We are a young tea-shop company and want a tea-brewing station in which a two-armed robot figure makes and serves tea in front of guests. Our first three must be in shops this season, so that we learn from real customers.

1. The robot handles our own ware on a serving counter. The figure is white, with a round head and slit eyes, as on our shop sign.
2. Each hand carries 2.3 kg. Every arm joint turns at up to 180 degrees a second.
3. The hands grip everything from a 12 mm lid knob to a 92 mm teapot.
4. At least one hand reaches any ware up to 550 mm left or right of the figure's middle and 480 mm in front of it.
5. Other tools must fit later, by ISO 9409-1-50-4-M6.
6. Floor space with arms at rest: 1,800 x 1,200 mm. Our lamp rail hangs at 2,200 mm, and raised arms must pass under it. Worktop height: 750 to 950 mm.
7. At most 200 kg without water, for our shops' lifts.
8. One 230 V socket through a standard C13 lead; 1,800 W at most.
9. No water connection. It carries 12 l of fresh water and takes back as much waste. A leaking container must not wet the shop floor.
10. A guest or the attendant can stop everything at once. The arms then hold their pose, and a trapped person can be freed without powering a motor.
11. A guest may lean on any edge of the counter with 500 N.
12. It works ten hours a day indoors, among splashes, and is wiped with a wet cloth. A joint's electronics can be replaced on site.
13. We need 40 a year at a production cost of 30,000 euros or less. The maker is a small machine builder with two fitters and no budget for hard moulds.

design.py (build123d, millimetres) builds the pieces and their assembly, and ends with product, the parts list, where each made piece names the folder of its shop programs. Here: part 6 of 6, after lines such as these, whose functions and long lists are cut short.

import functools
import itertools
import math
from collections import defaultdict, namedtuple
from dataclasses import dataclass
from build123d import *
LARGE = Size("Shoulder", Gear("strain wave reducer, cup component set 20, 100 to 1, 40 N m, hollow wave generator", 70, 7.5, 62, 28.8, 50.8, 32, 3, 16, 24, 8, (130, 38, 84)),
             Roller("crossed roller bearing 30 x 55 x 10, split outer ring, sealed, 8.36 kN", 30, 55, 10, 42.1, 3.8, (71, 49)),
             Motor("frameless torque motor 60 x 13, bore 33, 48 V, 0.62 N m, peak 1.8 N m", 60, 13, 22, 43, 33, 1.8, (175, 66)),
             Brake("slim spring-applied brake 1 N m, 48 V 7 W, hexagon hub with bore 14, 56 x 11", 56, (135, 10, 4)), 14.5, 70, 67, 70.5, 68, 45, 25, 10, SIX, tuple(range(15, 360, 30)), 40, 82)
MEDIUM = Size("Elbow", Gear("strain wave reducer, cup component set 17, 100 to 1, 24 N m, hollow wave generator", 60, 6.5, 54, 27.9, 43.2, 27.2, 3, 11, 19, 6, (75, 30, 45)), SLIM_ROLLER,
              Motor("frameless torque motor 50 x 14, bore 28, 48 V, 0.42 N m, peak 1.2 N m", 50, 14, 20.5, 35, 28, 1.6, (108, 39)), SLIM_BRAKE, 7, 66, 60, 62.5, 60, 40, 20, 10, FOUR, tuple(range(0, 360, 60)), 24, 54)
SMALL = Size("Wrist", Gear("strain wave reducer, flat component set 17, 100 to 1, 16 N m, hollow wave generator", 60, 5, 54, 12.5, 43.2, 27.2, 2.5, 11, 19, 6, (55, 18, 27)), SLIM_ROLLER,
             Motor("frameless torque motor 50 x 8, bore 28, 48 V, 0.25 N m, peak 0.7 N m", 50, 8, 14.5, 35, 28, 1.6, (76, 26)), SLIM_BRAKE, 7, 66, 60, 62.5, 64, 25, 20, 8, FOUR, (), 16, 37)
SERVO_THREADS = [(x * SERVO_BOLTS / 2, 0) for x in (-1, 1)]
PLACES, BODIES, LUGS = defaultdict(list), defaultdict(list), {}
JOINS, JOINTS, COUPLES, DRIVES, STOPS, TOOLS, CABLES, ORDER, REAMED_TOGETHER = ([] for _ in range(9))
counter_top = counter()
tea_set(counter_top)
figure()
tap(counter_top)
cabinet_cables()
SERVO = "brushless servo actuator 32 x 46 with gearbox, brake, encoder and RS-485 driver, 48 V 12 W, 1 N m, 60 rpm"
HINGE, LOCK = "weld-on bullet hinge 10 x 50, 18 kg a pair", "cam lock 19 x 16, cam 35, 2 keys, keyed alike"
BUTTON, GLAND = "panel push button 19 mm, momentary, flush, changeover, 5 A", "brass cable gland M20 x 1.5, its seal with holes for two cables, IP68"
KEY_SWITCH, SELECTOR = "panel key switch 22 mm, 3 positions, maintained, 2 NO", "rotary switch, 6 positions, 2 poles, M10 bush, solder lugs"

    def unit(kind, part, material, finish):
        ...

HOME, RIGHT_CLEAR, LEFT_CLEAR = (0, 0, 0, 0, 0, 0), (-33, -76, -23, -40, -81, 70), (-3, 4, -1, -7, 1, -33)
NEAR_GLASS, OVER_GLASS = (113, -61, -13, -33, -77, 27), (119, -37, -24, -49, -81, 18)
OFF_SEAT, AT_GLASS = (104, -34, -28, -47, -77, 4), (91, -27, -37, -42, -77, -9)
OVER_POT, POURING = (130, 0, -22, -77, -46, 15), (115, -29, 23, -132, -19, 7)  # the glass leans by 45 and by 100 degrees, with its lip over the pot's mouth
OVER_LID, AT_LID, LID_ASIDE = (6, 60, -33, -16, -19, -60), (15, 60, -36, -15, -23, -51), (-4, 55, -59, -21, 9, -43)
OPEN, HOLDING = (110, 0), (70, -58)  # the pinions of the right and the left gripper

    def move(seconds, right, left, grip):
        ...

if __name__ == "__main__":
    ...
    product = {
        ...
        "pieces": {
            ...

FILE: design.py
            "Earth stud": {"bought": "weld stud M5 x 12, ISO 13918 PT, steel 4.8, copper plated", "material": "mild steel S235", "finish": "copper", "grams": 1.6, "threads": [{"male": True, "d": 5, "pitch": 0.8, "from": [0, 0, 2], "to": [0, 0, 12]}]},

            "Earth lug": {"bought": "crimp ring terminal M5, 1.5-2.5 mm2", "material": "copper", "finish": "tin", "grams": 0.8},
            "Earth lock washer": {"bought": "spring lock washer M5, DIN 127 B, 5.1 x 9.2 x 1.2", "material": "spring steel", "finish": "zinc steel", "grams": 0.4},
            "Earth nut": {"bought": "ISO4032 M5"},
            "Levelling foot stud": {"bought": "levelling foot M12 x 50, base 50, 450 kg", "material": "zinc steel", "finish": "zinc steel", "grams": 71.7, "threads": [{"male": True, "d": 12, "pitch": 1.75, "from": [0, 0, 0], "to": [0, 0, 50]}]},
            "Levelling foot base": {"bought": "levelling foot M12 x 50, base 50, 450 kg", "material": "pa6", "finish": "black plastic", "grams": 12.3},
            "Left front panel": {"folder": "left_front_panel", "material": "steel DC01", "finish": "#4a4c58 paint"},
            "Right front panel": {"folder": "right_front_panel", "material": "steel DC01", "finish": "#4a4c58 paint"},
            "Rear corner panel": {"folder": "rear_corner_panel", "material": "steel DC01", "finish": "#4a4c58 paint"},
            "Door": {"folder": "door", "material": "steel DC01", "finish": "#4a4c58 paint"},
            "Hinge pad": {"folder": "hinge_pad", "material": "steel DC01", "finish": "black paint"},
            "Hinge strap": {"folder": "hinge_strap", "material": "steel DC01", "finish": "black paint"},
            "Door rail": {"folder": "door_rail", "material": "mild steel S235", "finish": "#4a4c58 paint"},
            "Door stile": {"folder": "door_stile", "material": "mild steel S235", "finish": "#4a4c58 paint"},
            "Door stud": {"bought": "weld stud M5 x 12, ISO 13918 PT, steel 4.8, copper plated", "material": "mild steel S235", "finish": "copper", "grams": 1.6, "threads": [{"male": True, "d": 5, "pitch": 0.8, "from": [0, 0, 2], "to": [0, 0, 12]}]},
            "Door washer": {"bought": "large washer M5, ISO 7093, 5.3 x 15 x 1.2", "material": "zinc steel", "finish": "zinc steel", "grams": 1.5},
            "Door nut": {"bought": "ISO4032 M5"},
            "Hinge pin half": {"bought": HINGE, "material": "mild steel S235", "finish": "black paint", "grams": 18.5},
            "Hinge socket half": {"bought": HINGE, "material": "mild steel S235", "finish": "black paint", "grams": 10.6},
            "Hinge ring": {"bought": HINGE, "material": "brass", "finish": "brass", "grams": 0.43},
            "Lock barrel": {"bought": LOCK, "material": "zinc die-cast", "finish": "chrome", "grams": 17.6, "threads": [{"male": True, "d": 19, "pitch": 1, "from": [0, 0, 0], "to": [0, 0, -16]}]},
            "Lock plug": {"bought": LOCK, "material": "zinc die-cast, with a zinc steel cam", "finish": "zinc steel", "grams": 22.5},
            "Lock nut": {"bought": LOCK, "material": "zinc steel", "finish": "zinc steel", "grams": 3.2, "threads": [{"male": False, "d": 19, "pitch": 1, "from": [0, 0, -2], "to": [0, 0, -5]}]},
            "Back panel": {"folder": "back_panel", "material": "steel DC01", "finish": "#4a4c58 paint"},
            "Deck": {"folder": "deck", "material": "plywood", "finish": "plywood"},
            "Partition": {"folder": "partition", "material": "plywood", "finish": "plywood"},
            "Counter top": {"folder": "counter_top", "material": "plywood", "finish": "#cf9458 paint"},
            "Arm supply": {"bought": "enclosed power supply 48 V 600 W, 12.5 A, 225 x 124 x 41, 230 V in, covered terminals", "material": "steel", "finish": "zinc steel", "grams": 950},
            "Auxiliary supply": {"bought": "enclosed power supply 24 V 150 W, 6.5 A, 159 x 97 x 30, 230 V in, covered terminals", "material": "steel", "finish": "zinc steel", "grams": 480},
            "Release supply": {"bought": "enclosed power supply 48 V 100 W, 2.3 A, 129 x 97 x 30, 230 V in, covered terminals", "material": "steel", "finish": "zinc steel", "grams": 340},
            "Controller": {"bought": "fanless robot controller 24 V 35 W, two field bus ports, each with a 48 V motor feed-through (10 A fuse, braking resistor) and a separate 48 V brake feed-through (1 A fuse); USB, audio, 8 outputs, 16 switch or pulse inputs and a thermistor input", "material": "steel", "finish": "dark grey plastic", "grams": 1600},
            "Safety contactor": {"bought": "two-channel safety contactor with monitored reset and precharge, 24 V coil, 2 x 25 A at 48 V DC, with three make and two break contacts, all forcibly guided", "material": "steel", "finish": "dark grey plastic", "grams": 520},
            "Mains box": {"bought": "splash-proof distribution box with 30 mA residual-current breaker, 10 A, a 24 V relay for the kettle, terminals and cable glands", "material": "steel", "finish": "dark grey plastic", "grams": 450},
            "Water pump": {"bought": "food-grade diaphragm pump 24 V 20 W with flow meter and push-in hose fittings", "material": "steel", "finish": "dark grey plastic", "grams": 600},
            "Drip pan": {"bought": "spill tray 600 x 400 x 120", "material": "PP", "finish": "grey plastic", "grams": 850},
            "Waste cup": {"bought": "drop-in stainless cup 65 x 110 with rim", "material": "stainless steel 304", "finish": "stainless steel", "grams": 165},
            "Water tank": {"bought": "water canister 15 l", "material": "HDPE", "finish": "white plastic", "grams": 750},
            "Full switch": {"bought": "canister cap with two hose holes and float switch, stem 70", "material": "PP", "finish": "white plastic", "grams": 22},
            "Empty switch": {"bought": "canister cap with hose hole and float switch, stem 325", "material": "PP", "finish": "white plastic", "grams": 30},
            "Leak sensor": {"bought": "water leak sensor 24 V, 40 x 25 x 12", "material": "ABS", "finish": "white plastic", "grams": 14},
            "Waste": {"bought": "drip-tray waste, flange 44, with a barb for 16 mm hose", "material": "stainless steel 304", "finish": "stainless steel", "grams": 55},
            "Drain hose": {"bought": "silicone hose 16 x 21, cut to length", "material": "silicone", "finish": "white rubber", "grams": 65, "flexible": True},
            "Kettle hose": {"bought": "silicone hose 16 x 21, cut to length", "material": "silicone", "finish": "white rubber", "grams": 120, "flexible": True},
            "Hose clip": {"bought": "worm-drive hose clip 16 to 25, band 9, DIN 3017", "material": "stainless steel 304", "finish": "stainless steel", "grams": 13},
            "Stop button body": {"bought": "emergency stop button 22 mm, 40 mm head, twist release, 2 NC", "material": "pa6", "finish": "black plastic", "grams": 14, "threads": [{"male": True, "d": 22, "pitch": 1.5, "from": [0, 0, -13], "to": [0, 0, -0.5]}]},
            "Stop button head": {"bought": "emergency stop button 22 mm, 40 mm head, twist release, 2 NC", "material": "pa6", "finish": "red plastic", "grams": 14},
            "Stop button nut": {"bought": "emergency stop button 22 mm, 40 mm head, twist release, 2 NC", "material": "pa6", "finish": "grey plastic", "grams": 4, "threads": [{"male": False, "d": 22, "pitch": 1.5, "from": [0, 0, -8], "to": [0, 0, -2]}]},
            "Stop button contacts": {"bought": "emergency stop button 22 mm, 40 mm head, twist release, 2 NC", "material": "pa6", "finish": "grey plastic", "grams": 28},
            "Push button body": {"bought": BUTTON, "material": "stainless steel 304", "finish": "stainless steel", "grams": 21.6, "threads": [{"male": True, "d": 19, "pitch": 1, "from": [0, 0, 0], "to": [0, 0, -16]}]},
            "Push button cap": {"bought": BUTTON, "material": "stainless steel 304", "finish": "stainless steel", "grams": 3.6},
            "Push button nut": {"bought": BUTTON, "material": "nickel brass", "finish": "nickel", "grams": 4.2, "threads": [{"male": False, "d": 19, "pitch": 1, "from": [0, 0, -2], "to": [0, 0, -5]}]},
            "Key switch head": {"bought": KEY_SWITCH, "material": "pa6", "finish": "black plastic", "grams": 12, "threads": [{"male": True, "d": 22, "pitch": 1.5, "from": [0, 0, -2], "to": [0, 0, -16]}]},
            "Key switch lock": {"bought": KEY_SWITCH, "material": "zinc alloy", "finish": "chrome", "grams": 24},
            "Key switch nut": {"bought": KEY_SWITCH, "material": "pa6", "finish": "grey plastic", "grams": 2.5, "threads": [{"male": False, "d": 22, "pitch": 1.5, "from": [0, 0, -2], "to": [0, 0, -7]}]},
            "Key switch contacts": {"bought": KEY_SWITCH, "material": "pa6", "finish": "grey plastic", "grams": 31},
            "Joint selector body": {"bought": SELECTOR, "material": "pa6", "finish": "black plastic", "grams": 8.5, "threads": [{"male": True, "d": 10, "pitch": 0.75, "from": [0, 0, 0.5], "to": [0, 0, 8]}]},
            "Joint selector shaft": {"bought": SELECTOR, "material": "pa6", "finish": "black plastic", "grams": 0.8},
            "Joint selector nut": {"bought": SELECTOR, "material": "brass", "finish": "nickel", "grams": 2.1, "threads": [{"male": False, "d": 10, "pitch": 0.75, "from": [0, 0, 2], "to": [0, 0, 4.4]}]},
            "Joint selector terminals": {"bought": SELECTOR, "material": "brass", "finish": "tinned", "grams": 0.88},
            "Selector knob": {"bought": "push-on pointer knob 24 mm, for a 6 mm shaft with a flat", "material": "ABS", "finish": "black plastic", "grams": 3},
            "Kettle gland": {"bought": GLAND, "material": "brass", "finish": "nickel", "grams": 38, "threads": [{"male": True, "d": 20, "pitch": 1.5, "from": [0, 0, 0], "to": [0, 0, -6]}]},
            "Gland nut": {"bought": GLAND, "material": "brass", "finish": "nickel", "grams": 4, "threads": [{"male": False, "d": 20, "pitch": 1.5, "from": [0, 0, 0], "to": [0, 0, -3]}]},
            "Mains inlet": {"bought": "IEC appliance inlet with switch and fuse, C14, 10 A, snap-in, 1.5 mm", "material": "pa6", "finish": "black plastic", "grams": 27},
            "Inlet boot": {"bought": "insulating rubber boot for an IEC inlet with switch", "material": "rubber", "finish": "black rubber", "grams": 13},
            "Mains rocker": {"bought": "IEC appliance inlet with switch and fuse, C14, 10 A, snap-in, 1.5 mm", "material": "pc", "finish": "red plastic", "grams": 1.5},
            "Stand plate": {"folder": "stand_plate", "material": "aluminium 6061-T6", "finish": "aluminium"},
            "Chute plate": {"folder": "chute_plate", "material": "aluminium 6061-T6", "finish": "aluminium"},
            "Kettle plate": {"folder": "kettle_plate", "material": "stainless steel 304", "finish": "stainless steel"},
            "Kettle rim": {"folder": "kettle_rim", "material": "stainless steel 304", "finish": "stainless steel"},
            "Kettle plinth": {"folder": "kettle_plinth", "material": "stainless steel 304", "finish": "stainless steel"},
            "Stop plate": {"folder": "stop_plate", "material": "stainless steel 304", "finish": "stainless steel"},
            "Drain plate": {"folder": "drain_plate", "material": "stainless steel 304", "finish": "stainless steel"},
            "Drain pipe": {"folder": "drain_pipe", "material": "stainless steel 304", "finish": "stainless steel"},
            "Tap": {"folder": "tap", "material": "stainless steel 304", "finish": "stainless steel"},
            "Pot stand": {"folder": "pot_stand", "material": "PA12", "finish": "white paint"},
            "Tray": {"folder": "tray", "material": "phenolic laminate", "finish": "black plastic"},
            "Low seat": {"folder": "low_seat", "material": "acetal (POM)", "finish": "black plastic"},
            "Tall seat": {"folder": "tall_seat", "material": "acetal (POM)", "finish": "black plastic"},
            "Tool rest": {"folder": "tool_rest", "material": "PA12", "finish": "black plastic"},
            "Tray pin": {"bought": "ISO2338 8x24"},
            "Paper cup": {"bought": "paper tea cup 70 ml", "material": "card", "finish": "#c98a4b paint", "grams": 3, "prop": True},
            "Porcelain cup": {"bought": "porcelain tea cup 50 ml", "material": "porcelain", "finish": "white paint", "grams": 45, "prop": True},
            "Glass": {"bought": "tea glass 180 ml", "material": "glass", "finish": "clear", "grams": 110, "prop": True},
            "Lidded bowl": {"bought": "lidded brewing bowl 130 ml", "material": "porcelain", "finish": "#b9aea4 paint", "grams": 180, "prop": True},
            "Kettle base": {"bought": "kettle base 230 V 800 W with thermostat, dry-boil cut-out, and an insulated thermistor and kettle switch", "material": "PC", "finish": "white plastic", "grams": 300},
            "Kettle": {"bought": "open steel kettle 0.35 l", "material": "stainless steel 304", "finish": "blackened steel", "grams": 430, "prop": True},
            "Teapot": {"bought": "glass teapot 300 ml", "material": "glass", "finish": "clear", "grams": 170, "prop": True},
            "Teapot lid": {"bought": "teapot lid with strainer", "material": "rosewood", "finish": "rosewood", "grams": 35, "prop": True},
            "Tea caddy": {"bought": "tea caddy 100 ml", "material": "porcelain", "finish": "#1f2a18 paint", "grams": 120, "prop": True},
            "Cup jar": {"bought": "porcelain jar 400 ml", "material": "porcelain", "finish": "white paint", "grams": 350, "prop": True},
            "Tea chest": {"bought": "wooden tea chest", "material": "rosewood", "finish": "#3a1c20 paint", "grams": 300, "prop": True},
            "Cloth box": {"bought": "tea cloth box", "material": "porcelain", "finish": "white paint", "grams": 90, "prop": True},
            "Head crown": {"folder": "head_crown", "material": "ABS", "finish": "white paint", "inside": "black paint"},
            "Head bowl": {"folder": "head_bowl", "material": "ABS", "finish": "white paint"},
            "Visor": {"folder": "visor", "material": "PA12", "finish": "black paint"},
            "Head spider": {"folder": "head_spider", "material": "aluminium 5052-H32", "finish": "aluminium"},
            "Face camera": {"bought": "USB camera 5 V 1 W with wide-angle lens and microphone", "material": "aluminium", "finish": "dark grey paint", "grams": 120},
            "Speaker": {"bought": "small loudspeaker 50 x 20, 8 ohm, 3 W", "material": "steel", "finish": "black plastic", "grams": 60},
            "Chest": {"folder": "chest", "material": "PA12", "finish": "white paint"},
            "Belly": {"folder": "belly", "material": "PA12", "finish": "white paint"},
            "Belly camera": {"bought": "USB dome camera 5 V 1 W", "material": "PC", "finish": "black plastic", "grams": 30},
            "Right fairing": {"folder": "right_fairing", "material": "PA12", "finish": "white paint"},
            "Left fairing": {"folder": "left_fairing", "material": "PA12", "finish": "white paint"},
            "Light ring": {"folder": "light_ring", "material": "acrylic", "finish": "#bdf5ee plastic"},
            "LED ring": {"bought": "RGB LED strip ring 24 V 3 W, 142 mm", "material": "polyimide", "finish": "white plastic", "grams": 12},
            "Arm foot": {"folder": "arm_foot", "material": "aluminium 6061-T6", "finish": "aluminium"},
            "Shoulder link": {"folder": "shoulder_link", "material": "aluminium A356", "finish": "white paint"},
            "Upper arm": {"folder": "upper_arm", "material": "aluminium A356", "finish": "white paint"},
            "Elbow link": {"folder": "elbow_link", "material": "aluminium A356", "finish": "white paint"},
            "Forearm": {"folder": "forearm", "material": "aluminium A356", "finish": "white paint"},
            "Wrist link": {"folder": "wrist_link", "material": "aluminium A356", "finish": "white paint"},
            "Upper arm cover": {"folder": "upper_arm_cover", "material": "PA12", "finish": "white paint"},
            "Pitch cap": {"folder": "pitch_cap", "material": "PA12", "finish": "white paint"},
            "Service cap": {"folder": "service_cap", "material": "PA12", "finish": "white paint"},
            "Shoulder motor housing": {"folder": "shoulder_motor_housing", "material": "aluminium 6061-T6", "finish": "aluminium"},
            "Shoulder rotor shaft": {"folder": "shoulder_rotor_shaft", "material": "alloy steel 42CrMo4", "finish": "steel"},
            "Shoulder gear housing": {"folder": "shoulder_gear_housing", "material": "aluminium 6061-T6", "finish": "aluminium"},
            "Shoulder clamp ring": {"folder": "shoulder_clamp_ring", "material": "steel C45", "finish": "blackened steel"},
            "Shoulder cable tube": {"folder": "shoulder_cable_tube", "material": "stainless steel 304", "finish": "stainless steel"},
            "Shoulder cable liner": {"bought": "thin-wall PTFE tube 6.7 x 5.9, cut to length", "material": "PTFE", "finish": "white plastic", "grams": 1.8},
            "Shoulder circular spline": unit(LARGE.gear, 0, "cast iron", "steel"),
            "Shoulder flexspline": unit(LARGE.gear, 1, "alloy steel", "steel"),
            "Shoulder wave generator": unit(LARGE.gear, 2, "bearing steel", "steel"),
            "Shoulder stator": unit(LARGE.motor, 0, "laminated steel and copper", "copper"),
            "Shoulder rotor": unit(LARGE.motor, 1, "steel ring with neodymium magnets", "nickel"),
            "Elbow motor housing": {"folder": "elbow_motor_housing", "material": "aluminium 6061-T6", "finish": "aluminium"},
            "Elbow rotor shaft": {"folder": "elbow_rotor_shaft", "material": "alloy steel 42CrMo4", "finish": "steel"},
            "Elbow gear housing": {"folder": "elbow_gear_housing", "material": "aluminium 6061-T6", "finish": "aluminium"},
            "Elbow clamp ring": {"folder": "elbow_clamp_ring", "material": "steel C45", "finish": "blackened steel"},
            "Elbow cable tube": {"folder": "elbow_cable_tube", "material": "stainless steel 304", "finish": "stainless steel"},
            "Elbow cable liner": {"bought": "thin-wall PTFE tube 6.7 x 5.9, cut to length", "material": "PTFE", "finish": "white plastic", "grams": 1.6},
            "Elbow circular spline": unit(MEDIUM.gear, 0, "cast iron", "steel"),
            "Elbow flexspline": unit(MEDIUM.gear, 1, "alloy steel", "steel"),
            "Elbow wave generator": unit(MEDIUM.gear, 2, "bearing steel", "steel"),
            "Elbow stator": unit(MEDIUM.motor, 0, "laminated steel and copper", "copper"),
            "Elbow rotor": unit(MEDIUM.motor, 1, "steel ring with neodymium magnets", "nickel"),
            "Wrist motor housing": {"folder": "wrist_motor_housing", "material": "aluminium 6061-T6", "finish": "aluminium"},
            "Wrist rotor shaft": {"folder": "wrist_rotor_shaft", "material": "alloy steel 42CrMo4", "finish": "steel"},
            "Wrist gear housing": {"folder": "wrist_gear_housing", "material": "aluminium 6061-T6", "finish": "white paint"},
            "Wrist clamp ring": {"folder": "wrist_clamp_ring", "material": "steel C45", "finish": "blackened steel"},
            "Wrist cable tube": {"folder": "wrist_cable_tube", "material": "stainless steel 304", "finish": "stainless steel"},
            "Wrist cable liner": {"bought": "thin-wall PTFE tube 6.7 x 5.9, cut to length", "material": "PTFE", "finish": "white plastic", "grams": 1.2},
            "Wrist circular spline": unit(SMALL.gear, 0, "cast iron", "steel"),
            "Wrist flexspline": unit(SMALL.gear, 1, "alloy steel", "steel"),
            "Wrist wave generator": unit(SMALL.gear, 2, "bearing steel", "steel"),
            "Wrist stator": unit(SMALL.motor, 0, "laminated steel and copper", "copper"),
            "Wrist rotor": unit(SMALL.motor, 1, "steel ring with neodymium magnets", "nickel"),
            "Forearm gear housing": {"folder": "forearm_gear_housing", "material": "aluminium 6061-T6", "finish": "aluminium"},
            "Shoulder end shield": {"folder": "shoulder_end_shield", "material": "aluminium 6061-T6", "finish": "aluminium"},
            "Shoulder bearing cap": {"folder": "shoulder_bearing_cap", "material": "aluminium 7075-T6", "finish": "aluminium"},
            "Shoulder backing disc": {"folder": "shoulder_backing_disc", "material": "steel C45", "finish": "steel"},
            "Shoulder brake body": unit(LARGE.brake, 0, "steel", "zinc steel"),
            "Shoulder brake disc": unit(LARGE.brake, 1, "steel", "blackened steel"),
            "Shoulder brake hub": unit(LARGE.brake, 2, "steel", "steel"),
            "Shoulder output bearing outer ring": unit(LARGE.roller, 0, "bearing steel", "steel"),
            "Shoulder output bearing inner ring": unit(LARGE.roller, 1, "bearing steel", "steel"),
            "Slim end shield": {"folder": "slim_end_shield", "material": "aluminium 6061-T6", "finish": "aluminium"},
            "Slim bearing cap": {"folder": "slim_bearing_cap", "material": "aluminium 7075-T6", "finish": "aluminium"},
            "Slim backing disc": {"folder": "slim_backing_disc", "material": "steel C45", "finish": "steel"},
            "Slim brake body": unit(SMALL.brake, 0, "steel", "zinc steel"),
            "Slim brake disc": unit(SMALL.brake, 1, "steel", "blackened steel"),
            "Slim brake hub": unit(SMALL.brake, 2, "steel", "steel"),
            "Slim output bearing outer ring": unit(SMALL.roller, 0, "bearing steel", "steel"),
            "Slim output bearing inner ring": unit(SMALL.roller, 1, "bearing steel", "steel"),
            "Shoulder flange": {"folder": "shoulder_flange", "material": "aluminium 7075-T6", "finish": "aluminium"},
            "Elbow flange": {"folder": "elbow_flange", "material": "aluminium 7075-T6", "finish": "aluminium"},
            "Wrist flange": {"folder": "wrist_flange", "material": "aluminium 7075-T6", "finish": "aluminium"},
            "Tool flange": {"folder": "tool_flange", "material": "aluminium 7075-T6", "finish": "black paint"},
            "Rotor bearing inner ring": {"bought": "BEARING 6802"},
            "Rotor bearing outer ring": {"bought": "BEARING 6802"},
            "Wave washer": {"bought": "wave spring washer for bearing 6802, 23.6 x 21 x 0.3, three waves, free height 1.5, 20 N", "material": "spring steel", "finish": "bright steel", "grams": 0.21, "flexible": True},
            "Lip seal": {"bought": "springless lip seal 8 x 12 x 3, NBR", "material": "rubber", "finish": "black rubber", "grams": 0.2},
            "Shaft seal": {"bought": "springless lip seal 15 x 21 x 3, NBR, steel-backed, 10 m/s", "material": "rubber", "finish": "black rubber", "grams": 0.9},
            "Liner bush": {"bought": "rubber cable bush with collar, bore 5, for an 8 mm hole", "material": "rubber", "finish": "black rubber", "grams": 0.35},
            "Tube bush": {"bought": "wrapped plain bush 8 x 10 x 8, steel with PTFE lining", "material": "steel", "finish": "tin", "grams": 1.6},
            "Lead sleeve": {"bought": "silicone sleeve 3.5 x 0.7 wall, cut to length", "material": "silicone", "finish": "white rubber", "grams": 0.1},
            "Cord sleeve": {"bought": "rubber cord sleeve with collar, bore 3, for a 5 mm hole", "material": "rubber", "finish": "black rubber", "grams": 0.15},
            "Motor encoder ring": {"bought": "axial nonius encoder ring 29 x 17 x 2, two tracks of 32 and 31 pole pairs, 1.28 mm poles", "material": "steel with a ferrite layer", "finish": "dark grey plastic", "grams": 6},
            "Output encoder ring": {"bought": "axial nonius encoder ring 29 x 11 x 2, two tracks of 32 and 31 pole pairs, 1.28 mm poles", "material": "steel with a ferrite layer", "finish": "dark grey plastic", "grams": 7},
            "Encoder nut": {"folder": "encoder_nut", "material": "aluminium 6061-T6", "finish": "aluminium"},
            "Encoder hub": {"folder": "encoder_hub", "material": "aluminium 6061-T6", "finish": "aluminium"},
            "Driver board": {"folder": "driver_board", "material": "FR4", "finish": "green plastic"},
            "Lead anchor": {"folder": "lead_anchor", "material": "PA12", "finish": "white plastic"},
            "Anchor sleeve": {"bought": "steel spacer 2.7 x 4 x 9.5", "material": "steel", "finish": "zinc steel", "grams": 0.5},
            "Bus plug": {"bought": "keyed and latched in-line plug and socket, two 15 A and three 3 A contacts", "material": "pa6", "finish": "black plastic", "grams": 3},
            "Tool plug": {"bought": "keyed in-line plug and socket, four 1 A contacts", "material": "pa6", "finish": "white plastic", "grams": 0.5},
            "Board spacer": {"bought": "steel spacer 2.7 x 4.5 x 3", "material": "steel", "finish": "zinc steel", "grams": 0.25},
            "Shoulder seal ring": {"bought": "self-adhesive foam sealing ring with PTFE facing, 70.8 x 75.5 x 1.5", "material": "EPDM foam", "finish": "grey plastic", "grams": 0.3},
            "Elbow seal ring": {"bought": "self-adhesive foam sealing ring with PTFE facing, 66.3 x 73.5 x 1.5", "material": "EPDM foam", "finish": "grey plastic", "grams": 0.4},
            "Wrist seal ring": {"bought": "self-adhesive foam sealing ring with PTFE facing, 62.8 x 71.5 x 3", "material": "EPDM foam", "finish": "grey plastic", "grams": 0.9},
            "Tool seal ring": {"bought": "self-adhesive foam sealing ring with PTFE facing, 37.5 x 43 x 1.5", "material": "EPDM foam", "finish": "grey plastic", "grams": 0.2},
            "Gripper adapter": {"folder": "gripper_adapter", "material": "aluminium 6061-T6", "finish": "black paint"},
            "Gripper body": {"folder": "gripper_body", "material": "aluminium 6061-T6", "finish": "black paint"},
            "Rack guide": {"folder": "rack_guide", "material": "aluminium 6061-T6", "finish": "black paint"},
            "Gripper cover": {"folder": "gripper_cover", "material": "stainless steel 304", "finish": "stainless steel"},
            "Pinion": {"folder": "pinion", "material": "stainless steel 304", "finish": "stainless steel"},
            "Rack": {"folder": "rack", "material": "phosphor bronze", "finish": "bronze"},
            "First finger": {"folder": "first_finger", "material": "aluminium 5052-H32", "finish": "white paint"},
            "Second finger": {"folder": "second_finger", "material": "aluminium 5052-H32", "finish": "white paint"},
            "Finger heel": {"folder": "finger_heel", "material": "aluminium 6061-T6", "finish": "aluminium"},
            "Finger pad": {"folder": "finger_pad", "material": "rubber EPDM", "finish": "white plastic"},
            "Gripper servo case": {"bought": SERVO, "material": "aluminium", "finish": "black paint", "grams": 130, "threads": [{"male": False, "d": 3, "pitch": 0.5, "from": [x, y, 0], "to": [x, y, -7.8]} for x, y in SERVO_THREADS]},
            "Gripper servo shaft": {"bought": SERVO, "material": "steel", "finish": "steel", "grams": 4},
            "Tool dowel": {"bought": "ISO2338 6x12"},
            "Key pin": {"bought": "hardened dowel pin 3 x 6, ISO 8734", "material": "hardened steel", "finish": "steel", "grams": 0.33},
            "Dowel 4x12": {"bought": "hardened dowel pin 4 x 12, ISO 8734", "material": "hardened steel", "finish": "steel", "grams": 1.2},
            "Dowel 6x16": {"bought": "hardened dowel pin 6 x 16, ISO 8734", "material": "hardened steel", "finish": "steel", "grams": 3.5},
            "Sunk screw M2.5x8": {"bought": "ISO10642 M2.5x8", "finish": "zinc steel"},
            "Sunk screw M3x8": {"bought": "ISO10642 M3x8", "finish": "zinc steel"},
            "Sunk screw M3x10": {"bought": "ISO10642 M3x10", "finish": "zinc steel"},
            "Sunk screw M3x20": {"bought": "ISO10642 M3x20", "finish": "zinc steel"},
            "Sunk screw M3x25": {"bought": "ISO10642 M3x25", "finish": "zinc steel"},
            "Sunk screw M3x40": {"bought": "ISO10642 M3x40", "finish": "zinc steel"},
            "Sunk screw M3x45": {"bought": "ISO10642 M3x45", "finish": "zinc steel"},
            "Sunk screw M6x20": {"bought": "ISO10642 M6x20", "finish": "zinc steel"},
            "Cap screw M2.5x8": {"bought": "ISO10642 M2.5x8", "finish": "white paint"},
            "Cover screw M3x20": {"bought": "ISO10642 M3x20", "finish": "white paint"},
            "Shell screw M3x8": {"bought": "ISO10642 M3x8", "finish": "white paint"},
            "Socket screw M2.5x6": {"bought": "ISO4762 M2.5x6", "finish": "zinc steel"},
            "Socket screw M2.5x20": {"bought": "ISO4762 M2.5x20"},
            "Socket screw M2.5x30": {"bought": "ISO4762 M2.5x30"},
            "Socket screw M3x8": {"bought": "ISO4762 M3x8"},
            "Socket screw M3x20": {"bought": "ISO4762 M3x20"},
            "Socket screw M3x25": {"bought": "ISO4762 M3x25"},
            "Socket screw M3x30": {"bought": "ISO4762 M3x30", "finish": "zinc steel"},
            "Socket screw M4x12": {"bought": "ISO4762 M4x12"},
            "Socket screw M4x16": {"bought": "ISO4762 M4x16", "finish": "zinc steel"},
            "Socket screw M6x12": {"bought": "ISO4762 M6x12"},
            "Socket screw M6x16": {"bought": "ISO4762 M6x16"},
            "Socket screw M12x25": {"bought": "ISO4762 M12x25", "finish": "zinc steel"},
            "Insert": {"bought": "INSERT M4x6"},
            "Set screw M2.5x3": {"bought": "ISO4026 M2.5x3"},
            "Set screw M4x6": {"bought": "ISO4026 M4x6"},
            "Tapping screw 3.5x9.5": {"bought": "TAPPING 3.5x9.5"},
            "Tapping screw 3.5x13": {"bought": "TAPPING 3.5x13"},
            "Tapping screw 4.8x19": {"bought": "TAPPING 4.8x19"},
            "Tapping screw 4.8x55": {"bought": "TAPPING 4.8x55"},
        },
        "bodies": BODIES, "joins": JOINS, "joints": JOINTS, "couples": COUPLES, "stops": STOPS, "drives": DRIVES, "tools": TOOLS, "order": ORDER,
        "tolerances": {"together": [list(pair) for pair in sorted(set(REAMED_TOGETHER))]},
        # Rails. 230 V, 10 A from the switched and fused inlet feeds the four supplies and, through a relay, the kettle base, with earth to the frame, the back and right front panels, both doors and the kettle plate.
        #   Motors, 48 V, 12.5 A for each arm: its supply, the safety contactor, a port of the controller with a 10 A fuse, then the red 1 mm2 lead up the post and from board to board.
        #     It feeds the bridges and the gripper only. A driver gives its motor 12 A at most, which from the bus is less in the ratio of its speed to 3000 rpm; the controller slows an arm that would draw over 10 A, or over 5 A while the kettle heats.
        #   Brakes, 48 V, 2.3 A: the release supply, for each arm a make contact of the contactor and a 1 A fuse, then the orange 0.25 mm2 lead. It feeds brakes and logic, 0.8 A and 12 uF an arm, and meets the motors' rail nowhere.
        #     In a stop it reaches one arm only: through a break contact of the contactor, the held release button and the key switch. The controller then opens the one brake that the joint selector names,
        #     and that joint sinks against its shorted motor; the bridges have no supply. The button's break contact lies in the contactor's reset loop, so a welded button bars the restart.
        #   24 V, 6.5 A: the auxiliary supply feeds the controller, the LED rings, the sensors and the contactor's coil, and through the contactor the outputs for pump and kettle relay.
        # Each joint's driver board runs its motor (three red leads), opens its brake (two blue leads), reads both encoder rings, and hangs on the yellow and white RS-485 pair. All its leads end in screw terminals on its rear.
        # The board of J6 passes the bus and, through its 1 A fuse, 48 V on to the terminals of the gripper's servo. Cameras and speaker hang on the controller's USB and audio ports.
        # Flow meter, both level switches, the leak sensor, the joint selector and the kettle's thermistor and switch go to the controller's inputs; a full, empty or leaking tank stops pump and kettle.
        #   The heater runs only while the kettle is on its base, and the pump only while it is off it.
        # Both stop buttons lie in both channels of the contactor: either cuts both rails of the arms, the pump and the kettle, and all brakes close until the reset button is pressed.
        # Water: right tank, pump, tap, and the kettle in the filling bay; what is spilt there or on the tray runs through a waste and its hose into the left tank. The two clear hoses stand among the cables
        "cables": CABLES,
        "show": [move(0.6, RIGHT_CLEAR, LEFT_CLEAR, OPEN), move(1, NEAR_GLASS, OVER_LID, OPEN), move(0.2, OVER_GLASS, OVER_LID, OPEN), move(0.3, AT_GLASS, AT_LID, OPEN),
                 move(0.3, AT_GLASS, AT_LID, HOLDING), move(0.2, OFF_SEAT, OVER_LID, HOLDING), move(0.2, OVER_GLASS, OVER_LID, HOLDING), move(0.5, OVER_POT, LID_ASIDE, HOLDING),
                 move(0.7, POURING, LID_ASIDE, HOLDING), move(0.5, OVER_POT, LID_ASIDE, HOLDING), move(0.4, OVER_GLASS, OVER_LID, HOLDING), move(0.2, OFF_SEAT, OVER_LID, HOLDING),
                 move(0.2, AT_GLASS, AT_LID, HOLDING), move(0.2, AT_GLASS, AT_LID, OPEN), move(0.3, OVER_GLASS, OVER_LID, OPEN), move(0.2, NEAR_GLASS, OVER_LID, OPEN),
                 move(1, RIGHT_CLEAR, LEFT_CLEAR, (-90, -90)), move(0.6, HOME, HOME, (0, 0))],
        "spec": {"grams": 180000, "volts": 230, "watts": 1800},  # the mass is an estimate
    }
